To: Design
Subject: Kick-off, heavy six-axis arm

A vehicle-parts group wants a floor-mounted six-axis industrial arm for spot welding, palletising and moving heavy parts. It runs the machines itself, three shifts a day, and its own fitters repair them. We expect to build 300 a year.

What the arm has to do:
- Carry 210 kg at the tool flange, with a reach of 2,700 mm.
- Serve stations all round it, so the base must turn half a turn either way.
- Move the three main axes at 90°/s or more and the three wrist axes at 120°/s or more.
- Hold its load when the power fails.
- If an axis runs past its range at full speed with full load, stop without harm to the main structure. The fitters must have it working again within a shift.
- Let the fitters renew the whole cable harness with the arm bolted to the floor.

What it has to fit:
- Tool flange to ISO 9409-1-125-6-M10.
- The customer's floor plates: eight M24 anchors at (±365, ±275) and (±275, ±365) mm from the centre, and four 16 mm dowels at (±320, ±320).
- A base of no more than 900 by 900 mm, since the cells are already fenced.
- No more than 1,400 kg, the limit of the customer's hoists. A truck with forks of 120 by 50 mm must be able to lift it by the base.
- A three-phase 400 V supply. The drives stand in a separate cabinet, which another team designs.

It works indoors, among dust and weld spatter.

We are an iron foundry with our own machine shop. We can cut gears, but we can't case-harden them or grind their flanks.

## Design

**What 210 kg does to each joint**

The payload weighs 2,060 N. With the forearm level, the flange is 1,470 mm ahead of the elbow joint J3, so the load alone takes 2,060 × 1.47 = 3,030 N m. With the forearm and wrist added I estimate 4,600 N m. At the shoulder J2, leaning 80° forward and stretched out, load and links together come to about 11,800 N m.

J1 carries no weight in turning, but it has the most to stop: about 5.8 kJ at full reach and 100°/s.

**A serial arm with a balancer**

The links are 350 mm from J1 to J2, 1,140 to J3, then 1,210 ahead and 215 up to the wrist centre. A parallel link could drive the forearm from the turret, but it adds pivots for the fitters to grease and limits how far the forearm folds. I put the J3 motor on the elbow.

J2 can't hold 11,800 N m directly. That is 11,800 / (201 × 0.8) = 73 N m at a motor rated at 48, and over twice the reducer's 5,400 N m. A balancer behind the turret therefore pulls on a 247 mm crank. Its 1,159 mm² at 200 bar give 23 kN upright, where the pivots line up and it adds no torque. At 80° it gives 27.5 kN on a 244 mm lever, or 6,700 N m. J2 is left with about 5,100.

A coil spring that did the same work, about 25.4 kN × 0.245 m = 6.2 kJ, would hold over 40 kg of wire, since steel at 600 MPa stores about 1.1 J/cm³. A bought hydropneumatic cylinder with two accumulators weighs 26 kg.

**Six drives**

Each joint has a bought servo motor with brake and absolute encoder, and a bought cycloidal reducer whose main bearings carry the link. Motor torque × ratio × 0.8 must exceed the torque I allow:

- J1: 35 N m × 171 gives 4,790, for 3,920.
- J2: 48 × 201 gives 7,720, for 5,400.
- J3: 35 × 185 gives 5,180, for 4,900.
- J4: 11.5 × 150 gives 1,380, for 1,300.
- J5: 8 × 193.5 gives 1,240, for 1,200.
- J6: 4.8 × 161 gives 620, for 600.

J4's reducer is chosen by tilting moment, not torque. I estimate 3,200 N m at rest and 5,700 in a quick start, against 6,500 allowed.

Twelve M16 screws hold the lower arm to J2. At 130 kN each they grip with 12 × 130 × 0.12 × 0.101 = 18.9 kN m, above the 13.5 kN m peak.

The J5 motor lies 600 mm behind the wrist and drives through a toothed belt. On the J5 axis it would stand about 200 mm out beyond the forearm's side, while the belt cover stands out 48.

**Gears we can cut ourselves**

J1 and J4 have hollow reducers, so that cables pass through the middle. Each needs a pinion beside it and a ring gear round the tube. We can't harden and grind flanks, so these are 42CrMo4, quenched and tempered first and hobbed last; no heat treatment moves the teeth afterwards. I estimate 480 MPa on the flanks at rated torque, against 750 that this steel stands for good. The backlash of 0.24 mm at J1 shrinks through the reducer to 0.15 minutes of arc at the joint.

**Links in ductile iron**

Base, turret, lower arm, elbow, forearm and wrist housing are sand castings, which suits our foundry and 300 a year. Aluminium has under half the stiffness of iron, so the links would have to grow. Welded links would need many curved plates round the reducer seats.

The lower arm is a hollow box with walls of about 18 mm, roughly 297 by 136 at its waist. Even J2's peak of 13.5 kN m gives only about 14 MPa there, so stiffness governs. Milled faces carry 3 mm of allowance. The reducers' pilots centre the links, and one dowel in a radial slot clocks each.

Most brackets and flat covers are laser-cut sheet. Pins, cups, cable tubes and pulleys are turned. The covers at belt and wrist motor are cast aluminium.

**Stops that are crushed and renewed**

A fixed J1 stop would block the turret at about 174°, because striker and block take up 31 mm at a radius of 283. So the striker pushes a dog that slides 36 mm either way, and the stop acts at 181°. The dog then crushes a steel tube 86 mm long: 108 kN over 58 mm takes 6.3 kJ. A tube of 80 mm would take 5.8, which full speed alone brings.

J2, J3 and J5 have pairs of turned steel cups, met 2° past the range. J2's cup sees 13,500 / 0.222 = 61 kN at the drive's peak and yields at about 139 kN, so only a fast overrun crushes it. It is 50 mm tall: 170 kN over 30 mm takes 5.1 kJ. A cup of 38 mm would take 3.9, which is too little, and a thicker one would raise the force on the bearings. A flat cup lets the arm run on by 8°. Backward the range therefore ends at 58°, so that the arm stops at 68° and still clears the balancer; forward it swings away from it. The fitters change a cup with one screw.

**Getting the cables through**

The harness rises through J1's tube, passes under the balancer and enters the lower arm on the J2 axis. It leaves on the J3 axis and goes through J4's tube. Clamps on both sides of each of these four joints make the free length twist. At J1, 180° over 0.57 m is 316° a metre, and the cable is rated for 360. J6's flat cable lies in a loose coil round the J5 axis and unplugs at both ends.

The lowest clamp stands on a bracket of the connector plate and comes out through the base's window with it, so the motor leads are changed from outside. Two earth leads end on a screw inside the base.

**Order of assembly and service**

The J1 reducer goes into the turret from below, then the cable tube and the base. Next come the J1 motor, the J2 drive, and the balancer with its gas let off. The lower arm is hung on J2 and pinned to the rod. The elbow is built on a bench and mounted, followed by forearm, wrist, nose and belt. The harness and connector plate go in last.

Gauge pins at J1 to J3 and marks at J4 to J6 restore the zeros after a repair. Each reducer has a grease inlet and outlet.

**Check against the brief**

- Payload 210 kg: to be tested, since link weights are estimates. At rest in the worst pose J2 and J3 both stand at about 95% of their ratings. A load whose centre lies more than 300 / 2,060 = 0.15 m beyond the flange must be lighter; the buyer must say where his loads have theirs.
- Reach 2,700 mm: met at the wrist centre. From J3 to there it is √(1,210² + 215²) = 1,229, and 350 + 1,140 × sin 80° + 1,229 = 2,702. A forearm of 1,180 would fall 28 mm short. The flange face reaches 2,962.
- Half a turn either way: met, ±180°.
- Speeds: to be tested. The ratios are set for 90°/s or more on the main axes and 120°/s or more at the wrist, but the motors then run at 1.2 to 2 times their rated speed (J2 at 3,015 rpm), where torque falls. Lifting in the worst pose then takes 5,100 × 1.57 / 0.8 = 10 kW at J2 and 9.5 at J3, from motors of 7.5 and 5.5: their torque curves must allow it, or they must grow.
- Three shifts a day: not shown. The lives of reducers, gears, belt and leads must be worked out from the buyer's duty cycle.
- Holding on power failure: met at J2, the heaviest joint. Its brake holds 1.5 × 48 × 201 = 14.5 kN m, enough even with the balancer empty. The other brakes are sized the same way.
- Overrun: missed at J4, which has only the control's limits, and at J3 once the drive's last push is counted. J4 needs a sliding dog and a part to crush, as at J1, and may lose some range; the room for them and the energy that they must take have to be worked out. J6 needs no stop: no lead of the arm crosses it, so an overrun can only wind up the tool's own hoses until the brake ends it with 1.5 × 4.8 × 161 = 1,160 N m. To be tested at J1, J2 and J5. At J2 full speed brings 3.9 kJ and the weight can add about 0.7, which makes 4.6. The margins are thin (6.3 kJ against 5.8 at J1, 5.1 against 4.6 at J2, 2.0 against 1.9 at J3) and assume that the drive is already off. The cabinet must cut a drive's torque as soon as its axis leaves its range. J1 is then only 1°, or 10 ms, from its stop. If the cut takes 20 ms, the drive's peak adds 9,800 × 0.035 = 0.34 kJ at J1 and 13,500 × 0.031 = 0.42 at J2, which leaves tube and cup under 0.2 kJ each. That is too little on estimated weights, so both must be longer; J3 has no room at all: there 12,250 × 0.033 = 0.40 makes 2.3 against 2.0, so its cups must be taller. Whether lower arm and forearm still swing clear when a taller cup is flat must be checked. J2's reducer bearings must also take most of the cup's 170 kN, and J1's a tilting moment of about 170 × 0.222 = 38 kN m. The reducers' maker must confirm both. J1's striker bends under 108 kN × 20 mm with about 230 MPa, near the yield point of ductile iron, and must be wider. J5's energy has to be worked out, and a repair timed against the shift allowed.
- Harness renewed in place: to be tested. The motor leads draw out with the connector plate, but the earth screw sits 345 mm inside the base's window and must be reached by hand.
- Tool flange and floor pattern: met, with six M10 on a 125 mm circle, and holes for eight M24 anchors and four 16 mm dowels at the places asked.
- Base: met by the casting, 792 by 780 mm before the supply plugs are on. Behind the sockets 450 − 394 = 56 mm are left for these; if they need more, the sockets must be set deeper.
- Mass: met by estimate, 1,250 kg; to be weighed.
- Forks: they fit, in pockets of 149 by 72 mm. The balance on them is to be tested, with the arm folded back.
- 400 V supply: met, with the drives in the cabinet.
- Dust and spatter: missed at the harness loops, to be tested elsewhere. Joints are sealed, but the harness loops at J2 and J3 are bare on the far side. The loops need spatter-proof sleeves that twist with them; how their ends are held and how they wear has to be worked out. The wrist housing has no cooling slots beside its motor, since they would let spatter in and leave only 1 mm of face to seat a cover; how much warmer the J6 motor runs without them is to be tested.

One casting risk remains. The elbow's thick shelf over the J3 motor may hold a void at its near edge, where nothing is machined. The first castings must be examined there.

The stop for J4, J1's longer tube and wider striker, the taller cups of J2 and J3 and the sleeves are still missing from the model that follows. All of them hold up its release.

design.py (build123d, millimetres) builds the pieces and their assembly, and ends with product, the parts list, where each made piece names the folder of its shop programs. Part 1 of 5:

FILE: design.py
"""Six-axis heavy payload arm: 210 kg at 2,700 mm. J1 is the z axis, the arm points to -x, the motors face -y."""
import functools
import math
from collections import namedtuple

from build123d import *


# ---- Axes
SHOULDER = (-350, 650)  # J2: x, z
ARM_LENGTH = 1140  # J2 to J3
ELBOW_RISE = 215  # J3 to the forearm's axis
FOREARM_LENGTH = 1210  # J3 to the wrist centre
NOSE_LENGTH = 260  # wrist centre to the flange's face
ELBOW = (SHOULDER[0], SHOULDER[1] + ARM_LENGTH)
WRIST = (ELBOW[0] - FOREARM_LENGTH, ELBOW[1] + ELBOW_RISE)
ORIGIN = (0, 0)

# ---- Shop sizes
STOCK = 3  # machining allowance on iron
LIGHT_STOCK = 2  # and on aluminium
DRAFT = 1.2  # degrees, on what a pattern forms
LEAD_IN = 1  # chamfer at the mouth of a seat
EDGE = 0.5  # chamfer on turned pieces, and at tapped holes that stay open
BEVEL = 1  # what the cutter leaves of the cast bevel round a milled face
SPOT_FACE = (10, 1.5)  # diameter and depth, under the M5 screws of the cast covers
PLAY = 0.04  # on the diameter of a pilot or a keyed shaft
LIP_PRESS, RUBBER_PRESS = 0.3, 0.6  # a seal's lip on its shaft; on the diameter of a rubber insert
PORT_D, PORT_PITCH, PORT_THREAD, PLUG_LENGTH, GREASE_WAY = 10, 1, 10, 8, 5  # grease ports for DIN 906 taper plugs: only the mouth is tapped, so that no plug can run through
Thread = namedtuple("Thread", "pitch clear head key")
M = {3: Thread(0.5, 3.4, 5.5, 2.5), 4: Thread(0.7, 4.5, 7, 3), 5: Thread(0.8, 5.5, 8.5, 4), 6: Thread(1, 6.6, 10, 5),
     8: Thread(1.25, 9, 13, 6), 10: Thread(1.5, 11, 16, 8), 12: Thread(1.75, 13.5, 18, 10), 16: Thread(2, 17.5, 24, 14)}
DOWELS = {16: 10, 12: 8, 10: 8, 8: 6}  # screw, dowel beside it
DOWEL_PLAY = (2, 0.1)  # along and across its slot in the link, which points at the axis: the pilot centres the link, and the dowel only clocks it
KEYS = {35: (10, 3.3), 22: (6, 2.8), 19: (6, 2.8), 17: (5, 2.3), 16: (5, 2.3)}  # DIN 6885: shaft, (width, depth in the hub)

# ---- Servo motors, each with brake and absolute encoder; flanges to the usual 180, 130, 100 and 80 frames
Motor = namedtuple("Motor", "frame length flange pilot circle screw shaft reach end_tap cap plug plug_at eye")
MOTOR_75 = Motor(176, 310, 22, 114.3, 200, 12, 35, 65, 10, (108, 18), 25, 286, None)
MOTOR_55 = Motor(176, 278, 22, 114.3, 200, 12, 35, 65, 10, (108, 18), 25, 256, 215)
MOTOR_30 = Motor(130, 212, 12, 110, 145, 8, 22, 57, 8, (70, 10), 22, 197, None)
MOTOR_20 = Motor(100, 190, 10, 95, 115, 6, 19, 55, 6, (62, 12), 19, 172, None)
MOTOR_13 = Motor(80, 235, 9, 70, 90, 5, 16, 35, 5, (52, 10), 13, 125, None)  # with two straight keyed sockets
MOTOR_PILOT_HIGH = 4
SHAFT_SHOULDER = 6  # below the flange

# ---- Two-stage cycloidal reducers: radii; z runs from the input end to the output face at "high"
Reducer = namedtuple("Reducer", "rim body out high flange case_bolts out_bolts bore ratio")  # bolts: count, radius, thread, first angle
RV1 = Reducer(225, 190, 162, 140, (74, 131), (16, 208, 16, 0), (12, 134, 16, 15), 90, 47)
RV2 = Reducer(167, 142, 122, 124, (54, 84), (24, 155, 12, 7.5), (12, 101, 16, 15), 0, 201)
RV3 = Reducer(162, 142, 122, 118, (52, 76), (24, 152, 10, 7.5), (18, 101, 12, 10), 0, 185)
RV4 = Reducer(150, 134, 116, 140, (97, 115), (24, 143, 8, 7.5), (20, 98, 12, 9), 56, 37.5)  # sized by its tilting moment: 3,200 N m at rest, 5,700 in a start of 0.3 s, 8,700 at J3's peak
RV5 = Reducer(108, 88, 72, 62, (34, 50), (16, 99, 8, 11.25), (15, 57, 10, 12), 0, 129)  # its output screws hold 4,900 N m by friction
RV6 = Reducer(92, 78, 64, 67, (8, 31), (16, 85, 6, 11.25), (12, 52, 8, 15), 0, 161)
CENTRE_BEARINGS = {RV1: (100, 125, 13), RV4: (65, 85, 10)}  # 61820 and 61813, between a hollow reducer's centre gear and its carrier

# ---- Spur stages and belt
J1_MODULE, J1_TEETH = 3, (22, 80)
J4_MODULE, J4_TEETH = 2, (24, 96)
# The flanks bear 480 MPa at the rated torque and 760 at the peak; 42CrMo4 at 30 HRC stands 750 for good and 1,200 in peaks.
BACKLASH = 0.04  # of the module, on each gear: 0.24 mm at J1 and 0.16 at J4, which is 0.15 minutes of arc at either joint
J1_GEAR_Z, J4_GEAR_X = (356, 381), (-189, -170)
GEAR_FLOAT = 0.5  # end play of a centre gear: its ring gear, and the bearing on it, stand so far off the floor of that bearing's seat, in which the outer ring slides
J1_GEAR_SEAT, J4_GEAR_SEAT = (160, 68, 8), (110, 46, 6)  # pilot, bolt radius, thread
BELT_PITCH, BELT_WIDTH, PULLEY_TEETH = 8, 20, (24, 36)  # HTD 1440-8M-20
J1_WASHER, J4_WASHER, PULLEY_FLANGE = (48, 8), (32, 6), 5  # end plates, thick enough for the full preload of their screws

# ---- Base
FOOT_HIGH, BASE_TOP, BASE_HALF = 28, 185, 365
BASE_LOW, BASE_HIGH = (345, 460), (226, 395)  # half axes of the cone at the feet and at its top
BASE_WALL = 18
FOOT = [(396, 236, 20), (396, 290, 14), (292, 390, 14), (226, 390, 14), (200, 340), (200, 170), (345, 170), (356, 214, 40)]
ANCHORS, ANCHOR_D, DOWEL_AT, DOWEL_D = (365, 275), 28, 320, 16
FORK_Y, FORK_Z = (205, 354), (90, 162)
BOX_REAR, BOX_HALF, BOX_TOP = 365, 115, 207
J1_FACE, J1_UNDER = 192, 158  # the reducer's seat, and the face under its screws
PANEL, PANEL_Z, PANEL_THICK = (216, 146), 126, 4
BATTERY_Y, BATTERY_BOX, DRAIN_Z = 157, (110, 192), 48  # compartment beside the connector box: its middle, near side and top; the J1 drain under it

# ---- J1 stop: the turret's striker pushes a dog along a rail, so that the turret passes half a turn either way. At 181 degrees the dog, or the head of its draw screw, meets a thrust plate
# and crushes a steel tube: 108 kN over 58 mm take 6.3 kJ
STOP_X, STOP_SEAT, STRIKER, STRIKER_Z = 283, 195, (32, 40), 234
STOP_TRAVEL, DOG_PLAY = 36, 0.4
DOG, DOG_TAIL, DOG_FOOT, DOG_BODY, DOG_HIGH = (26, 22), 45, (40, 7), 33, 53  # its nose; y of its far end; width and height of its foot; heights of body and nose
CRUSH_TUBE, CRUSH_AXIS, DRAW_SCREW = (30, 24, 86), 21, (16, 200)  # outside, bore and length; height above the seat; thread and length
THRUST_PLATE, THRUST_SPIGOT = (41, 35, 12), 3
RAIL_WINDOW = (DOG_TAIL + STOP_TRAVEL, DOG_TAIL + STOP_TRAVEL + CRUSH_TUBE[2] + 2 * THRUST_PLATE[2])  # y, from shoulder to shoulder
RAIL_TENON, TENON_PLAY = (30, 8), 0.2  # length and depth; it sits in a groove of the base and takes the blow off the screws
RAIL_WIDE, RAIL_Y, RAIL_STEP, RAIL_HIGH = 80, (-116, RAIL_WINDOW[1] + RAIL_TENON[0]), 58, (16, 36)  # it is low along the dog's way, and high from the step on

# ---- J2 and J3 stops: steel cups that bear the drive's peak (61 kN) and are crushed by a faster overrun, after which they are renewed
Cup = namedtuple("Cup", "outside bore high")
J2_CUP = Cup(36, 28, 50)  # 170 kN over 30 mm take 5.1 kJ; arm, rotor and 210 kg bring 3.9 kJ at full speed, and their weight 0.7 kJ more
J3_CUP = Cup(30, 24, 32)  # 108 kN over 19 mm take 2.0 kJ; they bring 1.5 kJ, and their weight 0.4 kJ more
CUP_FLOOR, CUP_LEAN = 3, 2.5  # a cup leans so as to stand square to its striker in the middle of its stroke
J2_RANGE, J3_RANGE, OVERRUN = (-58, 80), (-70, 130), 2  # a cup is met so far past the range
J2_STRIKERS, J3_STRIKERS = (110, 64), (251, 291.5)  # angles of the lower arm's striking faces, front and rear, from +x toward +z
Stop = namedtuple("Stop", "cup radius angle way y")  # the middle of the cup's rim, about its joint; way 1 is pushed from +x toward +z
J2_STOPS = [Stop(J2_CUP, 222, face + end + way * OVERRUN, way, 25) for face, end, way in zip(J2_STRIKERS, J2_RANGE[::-1], (1, -1))]
J3_STOPS = [Stop(J3_CUP, 205, face + end + way * OVERRUN, way, 89) for face, end, way in zip(J3_STRIKERS, J3_RANGE, (-1, 1))]

# ---- J5 stop: two smaller cups of the same kind stand on a lug of the forearm, behind the motor hood, and meet a striker behind the wrist's nose
J5_CUP, J5_RANGE = Cup(20, 17, 20), (-120, 120)
J5_STRIKERS = (145, 215)  # angles of the wrist's striking faces, upper and lower, from +x toward +z
J5_STOPS = [Stop(J5_CUP, 130, face - end + way * OVERRUN, way, 77) for face, end, way in zip(J5_STRIKERS, J5_RANGE[::-1], (-1, 1))]
J5_STOP_HALF, J5_LUG_BLEND = 14, 5  # lug and striker reach so far beyond a cup's axis; the fillet at the lug's foot

# ---- Mastering: at zero a gauge pin drops through two reamed holes at J1, J2 and J3; the wrist axes have witness marks
J1_GAUGE, J1_GAUGE_D, GAUGE_D, J2_GAUGE_Y, J3_GAUGE_R = (206, 144), 8, 6, 24, 186
J5_MARK = -40

# ---- Turret
SKIRT_R, DISC_R, DRUM_R = 260, 274, 226
TURRET_UNDER, DISC_Z, DECK, MOTOR_DECK = 258, (297, 331), 412, 420
GEAR_ROOM_TOP = 392
J1_MOTOR_TURN = 20
J1_CENTRES = J1_MODULE * sum(J1_TEETH) / 2
J1_MOTOR_AT = (J1_CENTRES * math.sin(math.radians(J1_MOTOR_TURN)), -J1_CENTRES * math.cos(math.radians(J1_MOTOR_TURN)))
J1_BEARING, J1_BEARING_Z = (110, 140, 16), 390  # 61822
J1_SEAL, J1_SEAL_Z = (90, 120, 10), 417  # and the shoulder that it is pressed against
CHEEK_R, CHEEK_BACK, DISH_FLOOR, SIDE_WALL = 182, 60, -78, -275
J2_MOTOR_FACE, J2_FACE = -130, 76
WEB_Y, WEB_BLEND = (-22, 0), 18
STOP_LUG_Y, STOP_GUARD = (-9, 50), 8  # the lugs of the J2 cups, and the wall beside the forward one
WEB_RIB, WEB_RIB_SLOPE = (48, 36), 8  # reach in y and height; it takes the balancer's pull, which lies beside the web
LUG, LUG_D, LUG_Y, PIN_D = (388, 598), 104, (-100, 70), 40
FIN_ANGLES, FIN_Z = (-28, -5), (341, 347)

# ---- Balancer: the rod's pin lies on the line from J2 to the lug
BALANCER_Y, CRANK, EYE_D = 100, 247, 92  # rod ends to ISO 12240-4 with GE 40 bearings
BALANCER_TILT = math.degrees(math.atan2(LUG[1] - SHOULDER[1], LUG[0] - SHOULDER[0]))
CRANK_PIN = (CRANK * math.cos(math.radians(BALANCER_TILT)), CRANK * math.sin(math.radians(BALANCER_TILT)))
BALANCER_SHUT = math.dist(LUG, SHOULDER) - CRANK
CRANK_Y = (130, 188)
EYE_WIDE, PIN_LENGTH, PIN_PLAY = 36, 124, 0.03
PIN_NECK = (35, 3, 12)  # diameter, from, to; the lug's set screw stands in it
PIN_TIP = BALANCER_Y + EYE_WIDE / 2 + 0.3 - PIN_LENGTH  # y, in the lug
BALANCER_STROKE, PISTON_X, GLAND = 300, (66, 94), 40  # 286 mm of the stroke are used when the forward stop cup is flat
VALVE_Y = 26  # valve block and accumulator stand so far toward the web, and clear the arm when the rear stop cup is flat
SECOND_ACCUMULATOR = (150, (45, 210), (-125, -35))  # diameter; from and to along the barrel; beside it

# ---- Lower arm, about J2
ROOT_R, HEAD_R, ARM_WALL = 197, 190, 18
ROOT_NEAR, HEAD_NEAR, ARM_FAR = 70, 110, 220
J3_FACE = 128
ROOT_FLOOR, HEAD_FLOOR = 106, 154  # under the screw heads
ARM_FRONT = [(-122, 205), (-86, 365), (-64, 545), (-62, 715), (-76, 845), (-103, 935)]
ARM_REAR = [(196, 215), (208, 345), (233, 520), (235, 640), (219, 800), (194, 930), (176, 1035)]
ARM_NEAR = [(ROOT_NEAR, 250, 30), (104, 276, 25), (112, 296, 20), (148, 326, 60), (160, 580, 1500), (152, 828, 60), (HEAD_NEAR, 868, 20)]  # y, z, radius
ARM_BACK = [(ARM_FAR, 985, 200), (270, 830, 400), (296, 570, 1000), (280, 320, 400), (ARM_FAR, 160, 200)]
ARM_SCALLOP, SCALLOP_FLOOR = [(260, 268), (186, 300, 30), (194, 462, 30), (260, 520)], 170  # x, z; y
ARM_EARTH = (-55, 30)
HATCH_D, COVER_D, COVER_CIRCLE, COVER_THICK, GROMMET_HOLE = 240, 280, 130, 3, 70
ARM_OUTLET, CAP_HOLE = (45, -45), 25  # the grease outlets of J2 and J3, each under a cap in its cover
STOP_BRACKET, STOP_BLOCK = (204, 247), 72  # radii of the J2 striker; y of the near face of J3's

# ---- Elbow, about J3
HUB_R, HUB_FAR, BARREL_R = 174, 104, 158
BARREL_X = (-345, -143)
J3_MOTOR_FACE, J4_MOTOR_FACE, J4_FACE = -45, -130, -388
J4_MOTOR_Y = -J4_MODULE * sum(J4_TEETH) / 2
J4_BEARING, J4_BEARING_X = (70, 90, 10), -162  # 61814
J4_SEAL, J4_SEAL_X = (56, 80, 8), -139  # and the shoulder that it is pressed against
J4_REAR = -133
RIB_FAR = STOP_BLOCK - 3  # the front rib and the zero tab pass over the J3 striker
ZERO_TAB = (RIB_FAR - 25, RIB_FAR)

# ---- Forearm, about the wrist centre
FOREARM_ROWS = [(0, 98, 110), (135, 85, 113), (245, 52, 121), (355, 28, 131), (465, 10, 141), (575, 4, 145), (685, 2, 144), (810, 0, 142)]  # x, y of the middle, radius
CHANNEL_EDGE = [(-140, 95), (135, 95, 120), (250, 50, 300), (465, -10, 500), (590, -44, 500), (785, -56, 25)]
FOREARM_WALL, BACK_WALL, WALL_FACE, OUTER_WALL, FAR_FACE, TIP_R = 11, 98, 96, 141, 156, 113
ROOT_FACE = FOREARM_LENGTH + J4_FACE
ROOT_SEAT, ROOT_SPOT, ROOT_END = ROOT_FACE - 26, 20, FOREARM_LENGTH + BARREL_X[0] - 3  # the spot faces under the root's screws, and their diameter
ROOT_INSIDE = ROOT_SEAT - STOCK
J5_FACE, J5_MOTOR_FACE, ZERO_PAD = 68, 86, -170
J5_MOTOR_AT = (599.6, -14)  # the belt's centre distance is 599.8
BELT_Y = 164
J5_BEARING, J5_TIP_BEARING, J5_SEAL, PULLEY_SHAFT = (20, 47, 14), (10, 26, 8), (20, 42, 7), 17  # the input shaft runs in a 6204 in the forearm and a 6000 in the wrist
WAVE_WASHER, WAVE_ROOM, WAVE_PRESS = (25.6, 21, 0.4), 2, 0.2  # behind the 6000, whose outer ring floats: outside, bore and strip; its fitted height
PULLEY_BEARING, PULLEY_BEARING_Y = (35, 62, 14), 144  # a 6007-2RS on the small pulley's hub takes the belt's pull off the motor's shaft
HOUSING_SPIGOT, HOUSING_FLANGE, HOUSING_CIRCLE = (62, 5), (94, 7), 41.5  # of that bearing's housing, on the motor plate
ACCESS, ACCESS_AT, ACCESS_THICK, ACCESS_PLAY = (170, 182), (431, 0), 2.5, 2
CONDUIT_D, CONDUIT_Y, CONDUIT_Z, CLAMP_X = 34, 58, 56, (393, 482, 690)
MOTOR_PLATE = (128, 144)
PLATE_SLOTS = (94, 122)
JACK_BLOCK, JACK_X, JACK_GAP, JACK_HIGH = (12, 74, 14), 525, 58, 6.5
BELT_COVER_R, BELT_COVER_HIGH, BELT_COVER_FLANGE = (96, 72), 48, 7

# ---- Harness and its clamps
LEADS, ENCODER_LEAD, EARTH_LEAD = {1: 13, 2: 14, 3: 13, 4: 10, 5: 9, 6: 8}, 6.5, 4  # diameters; the first, of each motor's power and brake lead
LANES = {(3, 1): (-6.5, 6.5), (4, 1): (-6.5, -6.5), (5, 1): (6.5, 6.5), (6, 1): (6.5, -6.5), (3, -1): (-15.5, 0), (4, -1): (0, -15.5), (5, -1): (0, 15.5), (6, -1): (15.5, 0),
         (1, 1): (12, -32), (1, -1): (24, -44), (2, 1): (-12, -32), (2, -1): (-24, -44)}  # joint and plug: place beside the trunk's middle
BOND_LANE, TRUNK_Y = (-12, -12), 18
Clamp = namedtuple("Clamp", "bore half span")  # two halves, each so high, that two screws so far apart draw shut on a rubber insert
TRUNK_CLAMP, BASE_CLAMP, CLAMP_WIDE, CLAMP_LIP = Clamp(44, 28, 58), Clamp(86, 47, 102), 24, 2
BASE_CLIP, TURRET_CLIP, ARM_CLIP, ELBOW_CLIP = (215, 125), (100, 148), (227, 400), (-34, 80)  # the first, x and z, comes out through the window with the connector plate
ARM_CLIP_X, CLIP_PAD = -48, 218  # the seats in the lower arm and on the elbow
LEAD_CLIP, LEAD_CLIP_WIDE, LEAD_PITCH, LEAD_HIGH = (4, 532), 16, 18, 12  # x, z of the clip for the J1 and J2 leads, on the web; from lead to lead; above the web
MOTOR_CLIP_AT, MOTOR_CLIP = 78, (60, 32)  # the clip for the J5 leads: along its motor; length and height
J6_PLUGS, J6_PLUG_AT, J6_PLUG_HIGH, J6_PLUG_FOOT = (16, 56, 18), (138, 28), 26, 48  # diameter, length and pitch; in the side carrier

# ---- J6's flat cable lies in a loose coil between a drum on the wrist and a liner in the side carrier, and winds in and out by a third of a turn with J5
FLAT_CABLE, FLAT_SLOT, FLAT_LEVELS = 2, 2.2, {1: -129, -1: -147}  # thickness, and the slots that hold its ends; y of its power half and its signal half, each 18 wide
COIL_TURNS, COIL_RADII, COIL_END = 2.25, (21.2, 37.5), -160  # it never bends tighter than the drum, ten thicknesses; y of the rims of drum and liner
COIL_DRUM, COIL_FLANGE, COIL_ENTRY = (40, 28), (66, 4), 10  # outside and bore; diameter and thickness; radius of the slot in which the cable enters it
LINER, LINER_AT, LINER_WALL, LINER_TAIL, LINER_TAB = 81, (8, 0), 1.5, (21, 50), 3

# ---- Wrist, about the wrist centre
DRUM_NEAR, WRIST_DRUM_R, WRIST_INSIDE = -60, 99, 44
NOSE_R, NOSE_FACE, ADAPTER_FACE, J6_MOTOR_FACE, J6_FACE = 92, -143, -177, -139, -236
HOOD_X, HOOD_HALF, HOOD_FLANGE = (96, 150), 52, 6.5
PLATE_Y, PLATE_ROUNDS = (-100, -94), [(0, 0, 74), (-100, 0, 39)]
CARRIER_Y, CARRIER_ROUNDS, LID_THICK = (-162, -103), [(8, 0, 57), (201, 42, 39)], 8
CARRIER_FLOOR, CARRIER_SLANT = CARRIER_Y[1] - 13, 12
LID_SCREWS = [(6, 47), (90, 57), (175, 68), (230, 42), (188, 10), (106, -16), (25, -44), (-38, -10)]
POST_FOOT, POST_SLANT, POST_THICK = (237, 6), 15, 14
CABLE_HOLE, PRINT_PLAY = 50, 0.6
FLANGE_D, TOOL_CIRCLE, TOOL_RECESS = 160, 125, 80  # ISO 9409-1-125-6-M10


# ---------------------------------------------------------------- Sketch and feature helpers
WAYS = {"+X": (1, 0, 0), "-X": (-1, 0, 0), "+Y": (0, 1, 0), "-Y": (0, -1, 0), "+Z": (0, 0, 1), "-Z": (0, 0, -1)}


def polar(radius, angle, about=ORIGIN):
    return (about[0] + radius * math.cos(math.radians(angle)), about[1] + radius * math.sin(math.radians(angle)))


def ring(count, radius, first=0, about=ORIGIN):
    return [polar(radius, first + 360 * k / count, about) for k in range(count)]


def grid(width, height, about=ORIGIN):
    return [(about[0] + i * width / 2, about[1] + j * height / 2) for i, j in ((1, 1), (-1, 1), (-1, -1), (1, -1))]


def turn(spot, angle, about=ORIGIN):
    """A spot given along and across a direction."""
    return polar(spot[1], angle + 90, polar(spot[0], angle, about))


def case_ring(reducer, about=ORIGIN):
    count, radius, _, first = reducer.case_bolts
    return ring(count, radius, first, about)


def out_ring(reducer, about=ORIGIN):
    count, radius, _, first = reducer.out_bolts
    return ring(count, radius, first, about)


def post_radius(reducer):
    """Where the three posts stand that join the two plates of a reducer's carrier."""
    return round(0.66 * reducer.out)


def dowel(reducer, about=ORIGIN):
    """The spot and the diameter of the dowel that clocks a link on its reducer. In a hollow reducer it stands on a post, which backs it when it is pressed in."""
    spot = polar(post_radius(reducer), 180, about) if reducer.bore else polar(reducer.out_bolts[1], 0, about)
    return spot, DOWELS[reducer.out_bolts[2]]


def outlet(reducer):
    """Where the grease leaves a hollow reducer through its carrier."""
    return (0, post_radius(reducer))


def pair(span, about, angle=0):
    return ring(2, span / 2, angle, about)


def motor_ring(motor, about=ORIGIN, angle=0):
    return ring(4, motor.circle / 2, 45 + angle, about)


def point(axis, spot, level):
    """A spot is (y, z) across X, (x, z) across Y and (x, y) across Z."""
    u, v = spot[:2]
    return {"X": (level, u, v), "Y": (u, level, v), "Z": (u, v, level)}[axis[-1]]


def across(axis, level):
    return {"X": Plane.YZ.offset(level), "Y": Plane.XZ.offset(-level), "Z": Plane.XY.offset(level)}[axis[-1]]


def facing(way, spot, level, x_way=None):
    """A place whose z points that way."""
    return Plane(point(way, spot, level), WAYS[x_way or ("+Y" if way[1] == "X" else "+X")], WAYS[way]).location


def cup_spot(stop, out=0, back=0, about=ORIGIN):
    """x, z of a spot so far outward along a stop cup's seat, and so far behind it."""
    return turn((stop.cup.high + back, -stop.way * out), stop.angle + stop.way * (90 + CUP_LEAN), polar(stop.radius, stop.angle, about))


def cup_place(stop, about=ORIGIN):
    seat, rim = (Vector(point("Y", cup_spot(stop, 0, back, about), stop.y)) for back in (0, -stop.cup.high))
    return Plane(seat, WAYS["+Y"], rim - seat).location


def outline(points):
    """A face through (u, v) or (u, v, corner radius)."""
    corners = [p[:2] for p in points]
    if sum(a[0] * b[1] - a[1] * b[0] for a, b in zip(corners, corners[1:] + corners[:1])) < 0:
        corners.reverse()
    with BuildSketch() as sketch:
        Polygon(*corners, align=None)
        for p in points:
            if len(p) > 2:
                fillet(sketch.vertices().sort_by_distance((p[0], p[1], 0))[0], p[2])
    return sketch.face()


def hull(rounds, grow=0):
    """A face round circles (u, v, radius), taken anticlockwise."""
    runs = []
    for (u0, v0, r0), (u1, v1, r1) in zip(rounds, rounds[1:] + rounds[:1]):
        out = math.degrees(math.atan2(v1 - v0, u1 - u0) - math.acos((r0 - r1) / math.hypot(u1 - u0, v1 - v0)))
        runs.append((polar(r0 + grow, out, (u0, v0)), polar(r1 + grow, out, (u1, v1))))
    with BuildSketch() as sketch:
        with BuildLine():
            for (start, end), (following, _) in zip(runs, runs[1:] + runs[:1]):
                Line(start, end)
                TangentArc(end, following, tangent=Vector(end) - Vector(start))
        make_face()
    return sketch.face()


def box(u, v, radius=0):
    """A rectangle between two pairs of limits."""
    return outline([(a, b, radius) if radius else (a, b) for a, b in ((u[0], v[0]), (u[1], v[0]), (u[1], v[1]), (u[0], v[1]))])


def square(width, height, radius, about=ORIGIN, angle=0):
    return outline([(*turn(p, angle, about), radius) for p in grid(width, height)])


def disc(diameter, about=ORIGIN):
    return Face(Wire.make_circle(diameter / 2, Plane((*about, 0))))


def slab(face, axis, low, high, edges=(0, 0)):
    """A face extruded between two levels, with the rims at those levels rounded."""
    with BuildPart() as part:
        extrude(across(axis, low) * face, amount=abs(high - low), dir=Vector(WAYS["+" + axis]) * math.copysign(1, high - low))
        for level, radius in zip((low, high), edges):
            if radius:
                fillet(part.edges().filter_by_position(getattr(Axis, axis), level - 0.01, level + 0.01), radius)
    return part.part


def boss(face, axis, foot, level):
    """A cast boss with stock above the level to which it is milled. Its rim is bevelled, so that the cut leaves no sharp edge."""
    top = level + math.copysign(STOCK, level - foot)
    with BuildPart() as part:
        add(slab(face, axis, foot, top))
        chamfer(part.edges().filter_by_position(getattr(Axis, axis), top - 0.01, top + 0.01), STOCK + BEVEL)
    return part.part


def bevelled(radius, level, out):
    """The same rim in a turned profile, from the face to the side; out is 1 where the face looks along the axis, and -1 against it."""
    return [(radius - STOCK - BEVEL, level + out * STOCK), (radius, level - out * BEVEL)]


def lofted(axis, sections, ruled=True):
    """A solid through (level, face) pairs."""
    with BuildPart() as part:
        loft([across(axis, level) * face for level, face in sections], ruled=ruled)
    return part.part


def drafted(size, radius, about, tip, foot):
    """A boss along z, which widens from its tip to its foot."""
    grow = abs(foot - tip) * math.tan(math.radians(DRAFT))
    return lofted("Z", [(tip, square(*size, radius, about)), (foot, square(size[0] + 2 * grow, size[1] + 2 * grow, radius + grow, about))])


def rod(diameter, axis, low, high, about=ORIGIN, edges=(0, 0)):
    return slab(disc(diameter, about), axis, low, high, edges)


def turned(profile, axis="Z", about=ORIGIN):
    """A solid of revolution through (radius, level) or (radius, level, corner radius)."""
    way = Vector(WAYS["+" + axis])
    side = Vector(0, -1, 0) if axis == "Z" else Vector(0, 0, -1)
    with BuildPart() as part:
        revolve(Plane(point(axis, about, 0), side, side.cross(way)) * outline(profile), Axis(point(axis, about, 0), way))
    return part.part


def tube(outer, inner, low, high, axis="Z"):
    return turned([(inner / 2, low), (outer / 2, low), (outer / 2, high), (inner / 2, high)], axis)


# Machined features. "way" is the side that the tool comes from; floor, top and level are coordinates along that axis.
Seat = namedtuple("Seat", "way at d floor top core mouth", defaults=(0, None))  # a bore or a round face; core: the cast hole in it; mouth: where its lead-in lies
Pad = namedtuple("Pad", "way at size floor top")  # a rectangular face
Sink = namedtuple("Sink", "way spots d floor top")  # counterbores and spot faces
Slot = namedtuple("Slot", "way at size floor top")  # with round ends; size: length and width
Drilled = namedtuple("Drilled", "way spots d level depth reamed through chamfer", defaults=(False, True, 0))  # chamfer: at the mouth
Tap = namedtuple("Tap", "way spots d level depth through place chamfer", defaults=(False, Location(), 0))  # place: of a slanted face
Port = namedtuple("Port", "way spots level depth through", defaults=(True,))  # for grease
PAD_CORNER = 11


def sign(way):
    return 1 if way[0] == "+" else -1


def dowel_slot(way, reducer, level, about=ORIGIN):
    spot, d = dowel(reducer, about)
    return Slot(way, spot, [d + play for play in DOWEL_PLAY], level - sign(way) * (1.5 * d + 1), level)


def slot_outline(slot):
    with BuildSketch() as sketch:
        with Locations(slot.at):
            SlotOverall(*slot.size)
    return sketch.face()


def cup_tap(stop, about=ORIGIN):
    return Tap("+Z", [ORIGIN], 6, 0, 12, place=cup_place(stop, about))


def tap_drill(d):
    return round(d - M[d].pitch + 0.01, 1)


def cutters(feature):
    """The solids that a machined feature takes away."""
    f, axis, s = feature, feature.way[1], sign(feature.way)
    if isinstance(f, Pad):
        return [slab(square(*f.size, PAD_CORNER, f.at), axis, f.floor, f.top)]
    if isinstance(f, Seat):
        r = f.d / 2
        wall = [(r, f.top)] if f.mouth is None else [(r, f.mouth - s * LEAD_IN), (r + LEAD_IN, f.mouth), (r + LEAD_IN, f.top)]
        return [turned([(0, f.floor), (r, f.floor), *wall, (0, f.top)], axis, f.at)]
    if isinstance(f, Slot):
        return [slab(slot_outline(f), axis, f.floor, f.top)]
    if isinstance(f, Sink):
        return [rod(f.d, axis, f.floor, f.top, spot) for spot in f.spots]
    if isinstance(f, Port):
        core = (PORT_D - PORT_PITCH) / 2
        tool = turned([(0, -f.depth - (0 if f.through else 0.6 * core)), (core, -f.depth), (core, -PORT_THREAD), (PORT_D / 2, -PORT_THREAD), (PORT_D / 2, 0), (0, 0)])
        return [facing(f.way, spot, f.level) * tool for spot in f.spots]
    r, floor = f.d / 2, [(0, -f.depth - (0 if f.through else 0.3 * f.d))]
    if isinstance(f, Tap) and not f.through:
        core, deep = tap_drill(f.d) / 2, f.depth + 3 * M[f.d].pitch
        floor = [(0, -deep - 0.6 * core), (core, -deep), (core, -f.depth)]
    mouth = [(r, -f.chamfer), (r + f.chamfer, 0)] if f.chamfer else [(r, 0)]
    tool = turned([*floor, (r, -f.depth), *mouth, (0, 0)])
    return [getattr(f, "place", Location()) * facing(f.way, spot, f.level) * tool for spot in f.spots]


def machined(blank, features):
    with BuildPart() as part:
        add(blank)
        for kinds in ((Seat, Pad), (Sink, Slot, Drilled, Tap, Port)):
            add([tool for feature in features if isinstance(feature, kinds) for tool in cutters(feature)], mode=Mode.SUBTRACT)
    return part.part


# ---------------------------------------------------------------- Base
def base_oval(z, inset):
    """The cone's section at that height."""
    share = (z - FOOT_HIGH) / (BASE_TOP - FOOT_HIGH)
    with BuildSketch() as sketch:
        Ellipse(*(a + (b - a) * share - 1.15 * inset for a, b in zip(BASE_LOW, BASE_HIGH)))
    return z, sketch.face()


def base_cone(sections, half):
    """The oval cone through (height, inset) pairs, flat on both sides."""
    with BuildPart() as part:
        add(lofted("Z", [base_oval(*section) for section in sections]))
        add(slab(box((-500, 500), (-half, half)), "Z", -10, BASE_TOP + 1), mode=Mode.INTERSECT)
    return part.part


BATTERY_WINDOW, BATTERY_LID_HOLES = (75, 93), (48, 108)
DRAIN_WALL, DRAIN_DROP, DRAIN_HOSE = 15, 30, 8  # a hose leads J1's old grease from under the reducer to a valve in the rear wall
RAIL_SEATS = [Pad("+Z", (STOP_X, sum(RAIL_Y) / 2), (RAIL_WIDE + 1, RAIL_Y[1] - RAIL_Y[0] + 81), STOP_SEAT, BOX_TOP + 1),  # the rail is sunk in the top of the connector box
              Pad("+Z", (STOP_X, RAIL_Y[1] - RAIL_TENON[0] / 2), (RAIL_WIDE + 1, RAIL_TENON[0] + TENON_PLAY), STOP_SEAT - RAIL_TENON[1] - 0.5, STOP_SEAT + 1)]


def fork_pocket(side, wall=0):
    return slab(box((side * (FORK_Y[0] - wall), side * (FORK_Y[1] + 2 * wall)), (FORK_Z[0] - wall, FORK_Z[1] + 2 * wall), 14 + wall), "X", -420, 420)


def base_room():
    """The hollow under the top plate, in the connector box and in the battery compartment."""
    with BuildPart() as part:
        add(base_cone([(-STOCK - 2, BASE_WALL), (J1_UNDER + 4, BASE_WALL)], BASE_HALF - BASE_WALL))
        add([fork_pocket(side, 12) for side in (1, -1)], mode=Mode.SUBTRACT)
        add(rod(2 * RV1.out - 8, "Z", J1_UNDER - STOCK, BASE_TOP), mode=Mode.SUBTRACT)
        add(slab(square(PANEL[0] - 32, PANEL[1] - 32, 6, (0, PANEL_Z)), "X", 200, BOX_REAR + STOCK + 2))
        add(rod(84, "Z", 120, J1_FACE + 20))
        add([slab(box((BATTERY_Y - 36, BATTERY_Y + 35), (30, 168), 8), "X", 180, BOX_REAR - DRAIN_WALL), slab(square(*BATTERY_WINDOW, 5, (BATTERY_Y, PANEL_Z)), "X", BOX_REAR - 40, BOX_REAR + STOCK + 2)])
        add(slab(box((60, BATTERY_Y), (90, 160), 8), "X", 180, BOX_REAR - 30))  # way for the battery lead
    return part.part


@functools.cache
def base_casting():
    with BuildPart() as part:
        add(base_cone([(6, 0), (BASE_TOP, 0)], BASE_HALF))
        fillet(part.edges().group_by(Axis.Z)[-1], 4)
        add(base_cone([(FOOT_HIGH - 4, -14), (FOOT_HIGH + 3, -4), (FOOT_HIGH + 24, 2)], BASE_HALF))  # blend at its foot
        with BuildSketch() as rim:
            Ellipse(BASE_LOW[0] + 24, BASE_LOW[1] + 24)
            add(box((0, FOOT[0][0] - 1), (-260, 260)))
            Rectangle(900, 2 * BASE_HALF, mode=Mode.INTERSECT)
        add(slab(rim.face(), "Z", 6, FOOT_HIGH - 2))
        add([slab(outline([(i * p[0], j * p[1], *p[2:]) for p in FOOT]), "Z", -STOCK, FOOT_HIGH, (0, 3)) for i, j in grid(2, 2)])
        for sides, top, back in (((-BOX_HALF, BOX_HALF), BOX_TOP, 238), ((BATTERY_BOX[0], FORK_Y[0] - 1), BATTERY_BOX[1], 170)):  # connector box and battery compartment
            add([slab(box(sides, (12, top), 6), "X", back, BOX_REAR - BEVEL), boss(box(sides, (FOOT_HIGH + 2, top), 6), "X", back, BOX_REAR)])
        add(slab(box((-BOX_HALF, BOX_HALF), (100, 198), 6), "X", 190, 250))
        add(boss(square(RAIL_WIDE + 16, 140, 8, (STOP_X, RAIL_Y[1] - 47)), "Z", FORK_Z[1] + 2, STOP_SEAT))  # seat of the stop rail's far half
        add([slab(square(*(size - 2 * STOCK for size in seat.size), 8, seat.at), "Z", seat.floor + STOCK, BOX_TOP + 1) for seat in RAIL_SEATS], mode=Mode.SUBTRACT)
        add(turned([(0, 170), (RV1.out + 22, 170), (RV1.out + 16, J1_FACE + 6, 2), (RV1.out - STOCK, J1_FACE + 6), (RV1.out - STOCK, J1_FACE + STOCK), (0, J1_FACE + STOCK)]))
        add([base_room(), fork_pocket(1), fork_pocket(-1)], mode=Mode.SUBTRACT)
    return part.part


PANEL_SCREWS = [(y, PANEL_Z + z) for y in (-98, -36, 36, 98) for z in (-65, 65)]
Socket = namedtuple("Socket", "y length holes")  # heavy-duty bulkhead housings, 57 wide over their levers; the length of the insert
SIGNAL_SOCKET, POWER_SOCKET, WRIST_SOCKET = SOCKETS = Socket(-72, 84, (32, 103)), Socket(0, 110, (32, 130)), Socket(72, 84, (32, 103))  # sizes 16, 24 and 16
BATTERY_LID_SCREWS = grid(*BATTERY_LID_HOLES, (BATTERY_Y, PANEL_Z))
BASE_EARTH = (20, -85)  # on the machined face under the reducer, which stays bare
RAIL_HOLES = [(side * (RAIL_WIDE / 2 - 10), y) for y in (-86, -44, -2, 40, 112, 154) for side in (1, -1)]
RAIL_SCREWS = [(STOP_X + x, y) for x, y in RAIL_HOLES]
BASE_CUTS = [
    *(Pad("-Z", spot, (224, 248), 0, -STOCK - 1) for spot in grid(596, 560)),
    Seat("-Z", ORIGIN, 2 * RV1.out - 4, J1_UNDER, J1_UNDER - STOCK - 1, 84),
    Seat("+Z", ORIGIN, 2 * RV1.out, J1_FACE, J1_FACE + 7, 84, J1_FACE + 6),
    *RAIL_SEATS,
    Pad("+X", (45, 120), (340, 182), BOX_REAR, BOX_REAR + STOCK + 1),
    Drilled("+Z", out_ring(RV1), M[16].clear, J1_FACE, J1_FACE - J1_UNDER),
    Drilled("+Z", grid(2 * ANCHORS[0], 2 * ANCHORS[1]) + grid(2 * ANCHORS[1], 2 * ANCHORS[0]), ANCHOR_D, FOOT_HIGH, FOOT_HIGH, chamfer=LEAD_IN),  # M24 anchors
    Drilled("+Z", grid(2 * DOWEL_AT, 2 * DOWEL_AT), DOWEL_D, FOOT_HIGH, FOOT_HIGH, True, chamfer=LEAD_IN),
    dowel_slot("+Z", RV1, J1_FACE),
    Drilled("+Z", [J1_GAUGE], J1_GAUGE_D, BATTERY_BOX[1], 12, True, False),
    Tap("+Z", RAIL_SCREWS[:8], 8, STOP_SEAT, STOP_SEAT - PANEL_Z - PANEL[1] / 2 + 16, True),
    Tap("+Z", RAIL_SCREWS[8:], 8, STOP_SEAT, 14),
    Drilled("+X", grid(*POWER_SOCKET.holes, (POWER_SOCKET.y, PANEL_Z)), 5, BOX_REAR, 2, False, False),  # clear the tips of the power socket's screws
    Tap("-Z", [BASE_EARTH], 6, J1_UNDER, 14),
    Tap("+X", BATTERY_LID_SCREWS, 4, BOX_REAR, 8),
    Port("-Z", [outlet(RV1)], J1_UNDER, J1_FACE - J1_UNDER),
    Port("+X", [(BATTERY_Y, DRAIN_Z)], BOX_REAR, DRAIN_WALL),
    Tap("+X", PANEL_SCREWS, 6, BOX_REAR, 12),
]


def make_base():
    return machined(base_casting(), BASE_CUTS)


# ---------------------------------------------------------------- Turret
J2_FLANGE = J2_FACE - RV2.high + RV2.flange[0]  # y of the reducer's seat
J2_INNER = J2_FACE - RV2.high
CHEEK_FRONT = [(-480, 462), (-388, 318)]  # x, z
CHEEK_NEAR = [(-94, 860), (-96, 700), (-108, 553), (-143, 463), (-205, 379), (SIDE_WALL + 1, 296)]  # y, z
CHEEK_LIP, CHEEK_ROUND, SCOOP_AT, SCOOP_SLOPE = 26, 18, (-215, 388), 12


def cheek_side(inset):
    """The cheek from the side: round J2, then sweeping down to the disc."""
    x, z = SHOULDER
    r = CHEEK_R - inset
    front = [(x - r, z), *((u + 1.15 * inset, v) for u, v in CHEEK_FRONT)]
    with BuildSketch() as sketch:
        with BuildLine():
            ThreePointArc((x + r, z), (x, z + r), front[0])
            Spline(*front, tangents=((0, -1), (0.7, -0.8)))
            Polyline(front[-1], (x + r, DISC_Z[0] + 4), (x + r, z))
        make_face()
    return sketch.face()


def turret_cheek():
    """The dished cheek that carries J2, with the scoop under its motor."""
    x, z = SHOULDER
    with BuildSketch() as front:
        with BuildLine():
            Spline(*CHEEK_NEAR)
            Polyline(CHEEK_NEAR[-1], (100, CHEEK_NEAR[-1][1]), (100, CHEEK_NEAR[0][1]), CHEEK_NEAR[0])
        make_face()
    ramp = Pos(SCOOP_AT[0], 0, SCOOP_AT[1]) * Rot(0, SCOOP_SLOPE, 0) * slab(outline([(-300, 0), (DISH_FLOOR + 8, 0, 55), (DISH_FLOOR + 8, 520), (-300, 520)]), "X", -480, 120)
    with BuildPart() as part:
        add(slab(cheek_side(0), "Y", -300, CHEEK_BACK, (0, 5)))
        add(slab(front.face(), "X", -560, -150), mode=Mode.INTERSECT)
        near = max(part.faces().filter_by(lambda f: f.normal_at().Y < -0.5), key=lambda f: f.area)
        fillet(near.edges().filter_by(lambda e: (e @ 0.5).Z > DISC_Z[1]), CHEEK_ROUND)
        add(slab(outline([(-458, 446), (-180, 392), (-180, 300), (-386, 316), (-434, 376)]), "Y", SIDE_WALL, -100)
            & slab(outline([(-470, -100), (-450, -165, 90), (-388, SIDE_WALL + 1, 50), (-150, SIDE_WALL + 1), (-150, -100)]), "Z", 280, 460))  # the scoop's outer wall
        add([slab(cheek_side(CHEEK_LIP), "Y", -300, 0) & ramp, slab(box((-215, -150), (DECK + 3, 600)), "Y", -300, -112)], mode=Mode.SUBTRACT)
        add(turned([(0, DISH_FLOOR), (CHEEK_R - CHEEK_LIP - 14, DISH_FLOOR, 14), (CHEEK_R - CHEEK_LIP + 2, DISH_FLOOR - 12), (CHEEK_R - CHEEK_LIP + 2, -50), (0, -50)], "Y", SHOULDER)
            & slab(box((-600, 0), (z - 118, 900)), "Y", -200, 0))  # the dish's floor
    return part.part


def motor_pad():
    """The J2 motor's seat in the dish: a square with a round boss at each screw, all widening toward the floor."""
    face, floor, side, grow = J2_MOTOR_FACE - STOCK, DISH_FLOOR + 8, MOTOR_75.frame - 12, 6
    with BuildPart() as part:
        add(lofted("Y", [(y, square(side + 2 * more, side + 2 * more, 20, SHOULDER)) for more, y in (*bevelled(0, J2_MOTOR_FACE, -1), (grow, floor))]))
        add([turned([(0, face), *bevelled(22, J2_MOTOR_FACE, -1), (22 + grow, floor), (0, floor)], "Y", spot) for spot in motor_ring(MOTOR_75, SHOULDER)])
    return part.part


def turret_rooms():
    """The J1 gear room, the J2 reducer's room, the hollow under the scoop and the lug's cored hole."""
    bearing, seal = J1_BEARING[1] / 2 - STOCK, J1_SEAL[1] / 2 - STOCK
    body, shoulder, ledge = RV1.body, J1_BEARING_Z + J1_BEARING[2] - STOCK, J1_SEAL[0] / 2 + 5
    with BuildPart() as gears:
        add(turned([(0, 240), (body - STOCK, 240), (body - STOCK, 276), (body + 4, 284), (body + 4, GEAR_ROOM_TOP, 10), (bearing, GEAR_ROOM_TOP), (bearing, shoulder), (seal, shoulder),
                    (seal, J1_SEAL_Z - STOCK), (ledge, J1_SEAL_Z - STOCK), (ledge, 440), (0, 440)]))
        add(rod(MOTOR_55.pilot - 2 * STOCK, "Z", GEAR_ROOM_TOP - 12, 440, J1_MOTOR_AT) & rod(2 * body + 30, "Z", GEAR_ROOM_TOP - 12, 440))
        add([drafted((26, 26), 8, spot, GEAR_ROOM_TOP - 5, GEAR_ROOM_TOP + 1) for spot in motor_ring(MOTOR_55, J1_MOTOR_AT, J1_MOTOR_TURN)], mode=Mode.SUBTRACT)  # bosses keep the motor's tapped holes blind
    pilot, body = MOTOR_75.pilot / 2 - STOCK, RV2.body
    reducer = turned([(0, -150), (pilot, -150), (pilot, J2_MOTOR_FACE + 7), (pilot + 6, J2_MOTOR_FACE + 7), (pilot + 7, J2_INNER - 6), (body - 20, J2_INNER - 6), (body + 3, J2_INNER - 1, 3), (body + 3, J2_FLANGE - 24), (body - STOCK, J2_FLANGE - 18),
                      (body - STOCK, J2_FLANGE + STOCK), (RV2.rim + 3 - STOCK, J2_FLANGE + STOCK), (RV2.rim + 3 - STOCK, 80), (0, 80)], "Y", SHOULDER)
    with BuildPart() as hollow:
        add(slab(outline([(-428, 414, 4), (-372, 334, 8), (-200, 321), (-200, 367)]), "Y", -254, CHEEK_BACK - 18))
        add(slab(outline([(-440, 80), (-440, -140), (-374, -256), (-150, -256), (-150, 80)]), "Z", 300, 440), mode=Mode.INTERSECT)
        add(slab(outline([(-428, 414, 4), (-462, 478, 8), (-440, 560), (-186, 580), (-186, 350), (-380, 360)]), "Y", DISH_FLOOR + 24, CHEEK_BACK - 18))
        add([rod(2 * DRUM_R - 8, "Z", 300, DECK + 2, edges=(0, 10)), rod(2 * CHEEK_R + 4, "Y", -100, 100, SHOULDER)], mode=Mode.SUBTRACT)
        add(slab(square(110, 70, 20, (-55, 410), 90), "X", -520, -390) & slab(outline([(-520, 480), (-450, 480), (-370, 345), (-520, 345)]), "Y", -120, 0))  # window in the front
    core, mouth = PIN_D / 2 - 4, PIN_D / 2 + BEVEL
    lug = turned([(0, LUG_Y[0] - 10), (mouth, LUG_Y[0] - 10), (mouth, LUG_Y[0]), (core, LUG_Y[0] + mouth - core), (core, LUG_Y[1] + 10), (0, LUG_Y[1] + 10)], "Y", LUG)
    return [gears.part, reducer, hollow.part, lug]

def turret_bracket():
    """The web that reaches back to the balancer's lug, with its strut and the cable window."""
    side = outline([(-200, 728), (10, 732, 500), (LUG[0], LUG[1] + 48), (LUG[0] + 12, LUG[1] - 34), (228, 325), (45, 325), (45, 516, 30), (-94, 512, 14), (-66, 400), (-200, 400)])
    web, foot, head = slab(side, "Y", *WEB_Y, (6, 6)), (190, 345), (LUG[0] - 22, LUG[1] - 22)
    strut = slab(outline([head, (246, DECK + 6, 6), (170, DECK + 6), (170, 320), (206, 320), (LUG[0] - 2, LUG[1] - 36)]), "Y", LUG_Y[0] + 6, WEB_Y[1] - 8)
    cove = outline([(-3, 3), (-3, -WEB_BLEND - 4), (-1, -WEB_BLEND - 4), (1, -1, WEB_BLEND - 2), (WEB_BLEND + 4, 1), (WEB_BLEND + 4, 3)])
    along = (Vector(point("Y", head, 0)) - Vector(point("Y", foot, 0))).normalized()
    with BuildPart() as part:
        add(turned([(0, LUG_Y[0]), (LUG_D / 2, LUG_Y[0], 4), (LUG_D / 2, WEB_Y[0] - 12, 20), (LUG_D / 2 + 2, WEB_Y[0] + 4), *bevelled(LUG_D / 2 - 4, LUG_Y[1], 1)[::-1], (0, LUG_Y[1] + STOCK)], "Y", LUG))
        add([web, strut])
        add(Plane(point("Y", foot, WEB_Y[0]), (-along.Z, 0, along.X), -along) * slab(cove, "Z", -math.dist(foot, head), -70))  # blends of strut and lug with the web
        add(turned([(0, WEB_Y[0] - WEB_BLEND - 4), (LUG_D / 2 - 1, WEB_Y[0] - WEB_BLEND - 4), (LUG_D / 2 + 1, WEB_Y[0] - 1, WEB_BLEND - 2), (LUG_D / 2 + WEB_BLEND + 4, WEB_Y[0] + 1), (0, WEB_Y[0] + 1)], "Y", LUG)
            & slab(outline([(280, 664), (LUG[0], LUG[1] + 40), (LUG[0] - 4, LUG[1] - 32), (340, 515), (280, 515)]), "Y", -60, 0))
        add(slab(outline([turn((along, side * WEB_RIB[1] / 2), WEB_RIB_SLOPE, LUG) for along, side in ((-20, 1), (-568, 1), (-568, -1), (-20, -1))]), "Y", WEB_Y[1] - 8, WEB_RIB[0], (0, 6)))
        add(slab(outline([(-196, 700), (-182, 740, 6), (-146, 752, 6), (-140, 700)]), "Y", -50, -8, (4, 4)))  # lifting pad
    return part.part


def stop_lugs():
    """The forward cup stands behind a wall of its lug."""
    forward, rear = (functools.partial(cup_spot, stop, about=SHOULDER) for stop in J2_STOPS)
    with BuildPart() as front:
        add(slab(outline([(-515, 606), (-582, 589, 3), (*forward(22, 5), 8), (-476, 468), (-480, 540)]), "Y", *STOP_LUG_Y, (3, 3)))
        add(slab(outline([forward(-70), forward(40), forward(40, -60), forward(-70, -60)]), "Y", STOP_LUG_Y[0] + STOP_GUARD, CHEEK_BACK), mode=Mode.SUBTRACT)
    return [front.part, slab(outline([rear(-50), (*rear(24), 3), (*rear(24, 24), 8), (-180, 520)]), "Y", *STOP_LUG_Y, (3, 3))]


@functools.cache
def turret_casting():
    under = TURRET_UNDER - STOCK
    with BuildPart() as part:
        add(turned([(0, under), *bevelled(RV1.rim, TURRET_UNDER, -1), (RV1.rim + 1, 300, 5), (SKIRT_R - 17, 300, 5), (SKIRT_R - 16, TURRET_UNDER + 1), (SKIRT_R, TURRET_UNDER + 1, 2), (SKIRT_R + 1, DISC_Z[0], 3),
                    (DISC_R - 0.8, DISC_Z[0], 4), (DISC_R, DISC_Z[1], 7), (DRUM_R + 2, DISC_Z[1] + 2, 10), (DRUM_R, DECK, 12), (0, DECK)]))
        add(turret_cheek())
        add(slab(outline([(-222, SIDE_WALL + 1), (-137, SIDE_WALL + 1, 12), (-10, -222), (-18, -205), (-140, SIDE_WALL + 19, 6), (-222, SIDE_WALL + 19)]), "Z", DISC_Z[0] + 4, DECK + 3))  # side wall
        add(slab(outline([(-185, 560), (-150, 545), (-104, DECK - 10), (-185, DECK - 10)]), "Y", -110, -84, (5, 5)))  # gusset
        add(turned([(0, 380), (104, 380), (6, 460), (0, 460)], "Z", (-194, -82)) & slab(box((-300, -190), (-200, DISH_FLOOR + 12)), "Z", 380, 470))  # fan-shaped blend at its foot, in the scoop
        add(turret_bracket())
        pad = [square(MOTOR_55.frame - 6, MOTOR_55.frame - 6, 20, J1_MOTOR_AT, J1_MOTOR_TURN), *(disc(44, spot) for spot in motor_ring(MOTOR_55, J1_MOTOR_AT, J1_MOTOR_TURN))]
        add([boss(face, "Z", DISC_Z[1] - 5, MOTOR_DECK) - slab(box((-200, 200), (WEB_Y[0] - 17, 100)), "Z", 300, 440) for face in pad])
        add([boss(face, "Z", DECK - 5, MOTOR_DECK) for face in (disc(156), box((-90, -20), (-90, -46), 8))])
        add(motor_pad())
        add(stop_lugs())
        add(drafted((50, 62), 14, (-345, 0), 256, 330))  # sling boss
        add(drafted((80, 42), 2, (-290, 0), 261, 316))
        add(drafted(STRIKER, 4, (-STOP_X, 0), STRIKER_Z, 280))  # striker of the J1 stop
        add(slab(square(86, 38, 5, (-8, 315)), "Y", -DISC_R - 5, -240))  # axis label pad
        fin = slab(outline([(215, -17), (275, -24, 30), (324, -8, 4), (308, 22, 10), (215, 17)]), "Z", *FIN_Z) + slab(box((215, 262), (-6, 6), 4), "Z", DISC_Z[1] - 5, FIN_Z[0] + 1)
        add([Rot(0, 0, angle) * fin for angle in FIN_ANGLES])  # guard fins
        add(turret_rooms(), mode=Mode.SUBTRACT)
        add(rod(2 * CRANK + EYE_D + 12, "Y", BALANCER_Y - 23, BALANCER_Y + 23, SHOULDER) & slab(box((-260, -100), (370, 430)), "Y", 0, 200), mode=Mode.SUBTRACT)  # clears the balancer's rod end
        add(slab(square(72, 24, 11, (-8, 316)), "Y", -300, -DISC_R - 2), mode=Mode.SUBTRACT)
        add(slab(box((-382, -304), (352, 392), 8), "Y", -300, SIDE_WALL + 7), mode=Mode.SUBTRACT)  # name plate recess
    return part.part


POST_SCREWS = [(-74, -70), (-46, -70)]
PIN_LOCK = (PIN_TIP + (PIN_NECK[1] + PIN_NECK[2]) / 2, LUG[1])
J1_GREASE = [polar(160, angle) for angle in (27, 90, 115, 146)]
J2_GREASE = (SHOULDER[0] + 108, SHOULDER[1] + 30)  # inlet
TURRET_CUTS = [
    Seat("-Z", ORIGIN, 2 * RV1.rim + 6, TURRET_UNDER, TURRET_UNDER - STOCK - 1, 2 * RV1.body - 8),
    Seat("-Z", ORIGIN, 2 * RV1.body, 283, TURRET_UNDER - 1, 2 * RV1.body - 8, TURRET_UNDER),
    Seat("-Z", ORIGIN, J1_BEARING[1], J1_BEARING_Z + J1_BEARING[2], GEAR_ROOM_TOP - 1, J1_SEAL[1] - 8, GEAR_ROOM_TOP),
    Seat("-Z", ORIGIN, J1_SEAL[1], J1_SEAL_Z, J1_BEARING_Z + J1_BEARING[2] - 1, J1_SEAL[0] + 6, J1_BEARING_Z + J1_BEARING[2]),
    Pad("+Z", (42, -157), (284, 238), MOTOR_DECK, MOTOR_DECK + STOCK + 1),
    Seat("+Z", J1_MOTOR_AT, MOTOR_55.pilot, MOTOR_DECK - 8, MOTOR_DECK + 1, MOTOR_55.pilot - 8, MOTOR_DECK),
    Seat("+Y", SHOULDER, 2 * RV2.rim + 6, J2_FLANGE, CHEEK_BACK + 1, 2 * RV2.body - 8),
    Seat("+Y", SHOULDER, 2 * RV2.body, J2_FLANGE - 23, J2_FLANGE + 1, 2 * RV2.body - 8, J2_FLANGE),
    Seat("+Y", LUG, LUG_D + 6, LUG_Y[1], LUG_Y[1] + STOCK + 1, PIN_D - 8),
    Seat("-Y", SHOULDER, 252, J2_MOTOR_FACE, J2_MOTOR_FACE - STOCK - 1, MOTOR_75.pilot - 8),
    Seat("-Y", SHOULDER, MOTOR_75.pilot, J2_MOTOR_FACE + 8, J2_MOTOR_FACE - 1, MOTOR_75.pilot - 8, J2_MOTOR_FACE),
    Drilled("+Y", [LUG], PIN_D, LUG_Y[1], LUG_Y[1] - LUG_Y[0], True),
    Tap("-Z", case_ring(RV1), 16, TURRET_UNDER, 34),
    Tap("+Y", case_ring(RV2, SHOULDER), 12, J2_FLANGE, 24),
    Tap("-Y", motor_ring(MOTOR_75, SHOULDER), 12, J2_MOTOR_FACE, 22),
    Tap("+Z", motor_ring(MOTOR_55, J1_MOTOR_AT, J1_MOTOR_TURN), 12, MOTOR_DECK, 21),
    Tap("+Z", POST_SCREWS, 6, MOTOR_DECK, 12),
    Tap("+X", [PIN_LOCK], 8, LUG[0] + LUG_D / 2 + 1, (LUG_D - PIN_D) / 2 + 2, True),
    Tap("+Z", pair(TRUNK_CLAMP.span, TURRET_CLIP), 6, DECK, 11),
    Tap("-Y", [LEAD_CLIP], 6, WEB_Y[0], 13),
    Drilled("-Z", [J1_GAUGE], J1_GAUGE_D, TURRET_UNDER + 1, DISC_Z[1] + 2 - TURRET_UNDER, True),
    Drilled("+Z", [(SHOULDER[0], J2_GAUGE_Y)], GAUGE_D, SHOULDER[1] + CHEEK_R, 7, True, False),
    Port("+Z", J1_GREASE, DECK, DECK - GEAR_ROOM_TOP),
    Port("-Y", [J2_GREASE], DISH_FLOOR, J2_INNER - 6 - DISH_FLOOR),
    *(cup_tap(stop, SHOULDER) for stop in J2_STOPS),
]


def make_turret():
    return machined(turret_casting(), TURRET_CUTS)


# ---------------------------------------------------------------- Lower arm
HEAD, COVER_FACE = (0, ARM_LENGTH), ARM_FAR + 2


def arm_side(inset):
    """The arm from the side: round at both ends, hollow in front."""
    root, head = ROOT_R - inset, HEAD_R - inset
    with BuildSketch() as sketch:
        with BuildLine():
            low = CenterArc(ORIGIN, root, 152, 208)
            high = CenterArc(HEAD, head, -10, 218)
            Spline(low @ 1, *((x - inset, z) for x, z in ARM_REAR), high @ 0, tangents=(low % 1, high % 0))
            Spline(high @ 1, *((x + 1.05 * inset, z) for x, z in ARM_FRONT[::-1]), low @ 0, tangents=(high % 1, low % 0))
        make_face()
    return sketch.face()


def arm_front(inset):
    """The arm from the front: it bows away from the forearm."""
    near = [(y + inset, z + math.copysign(0.5 * inset, z - 570), r) for y, z, r in ARM_NEAR]
    back = [(y - inset, z, r) for y, z, r in ARM_BACK]
    top, bottom = ARM_LENGTH + 220, -220
    return outline([(ROOT_NEAR + inset, bottom), *near, (HEAD_NEAR + inset, top), (ARM_FAR - inset, top), *back, (ARM_FAR - inset, bottom)])


def arm_body(inset, radius):
    with BuildPart() as part:
        add(slab(arm_side(inset), "Y", 0, 300))
        add(slab(arm_front(inset), "X", -260, 260), mode=Mode.INTERSECT)
        fillet([e for e in part.edges() if abs((e % 0.5).Y) < 0.99 and max(abs((e % t).Z) for t in (0.1, 0.5, 0.9)) > 0.01], radius)
    return part.part


def arm_room():
    """The hollow with its two hatches and the hand hole for drawing the harness in."""
    with BuildPart() as part:
        add(arm_body(ARM_WALL, 6))
        add([rod(HATCH_D + 20, "Y", 60, ROOT_FLOOR + STOCK, edges=(0, 3)), rod(2 * HEAD_R - ARM_WALL, "Y", 100, HEAD_FLOOR + STOCK, HEAD, (0, 3))], mode=Mode.SUBTRACT)
        add(slab(outline([(p[0] - ARM_WALL, p[1] + math.copysign(ARM_WALL, p[1] - 400), *p[2:]) for p in ARM_SCALLOP]), "Y", 90, 190, (0, 8)), mode=Mode.SUBTRACT)  # the wall follows the scallop
        add([rod(HATCH_D, "Y", 180, ARM_FAR + 12, spot) for spot in (ORIGIN, HEAD)])
        add(slab(square(78, 140, 20, ARM_CLIP), "X", 150, 260))
        add(slab(square(TRUNK_CLAMP.span + 24, CLAMP_WIDE, 8, ARM_CLIP), "X", -90, ARM_CLIP_X), mode=Mode.SUBTRACT)  # seat of the harness clamp, opposite the hand hole
    return part.part


def arm_sector(inner, outer, angles):
    """A piece of ring about J2, with radial ends."""
    first, last = angles
    with BuildSketch() as sketch:
        with BuildLine():
            RadiusArc(polar(inner, first), polar(inner, last), inner)
            Polyline(polar(inner, last), polar(outer - 7, last), polar(outer, last + 4), polar(outer, 96), polar(outer, first - 3), polar(outer - 7, first), polar(inner, first))
        make_face()
    return sketch.face()
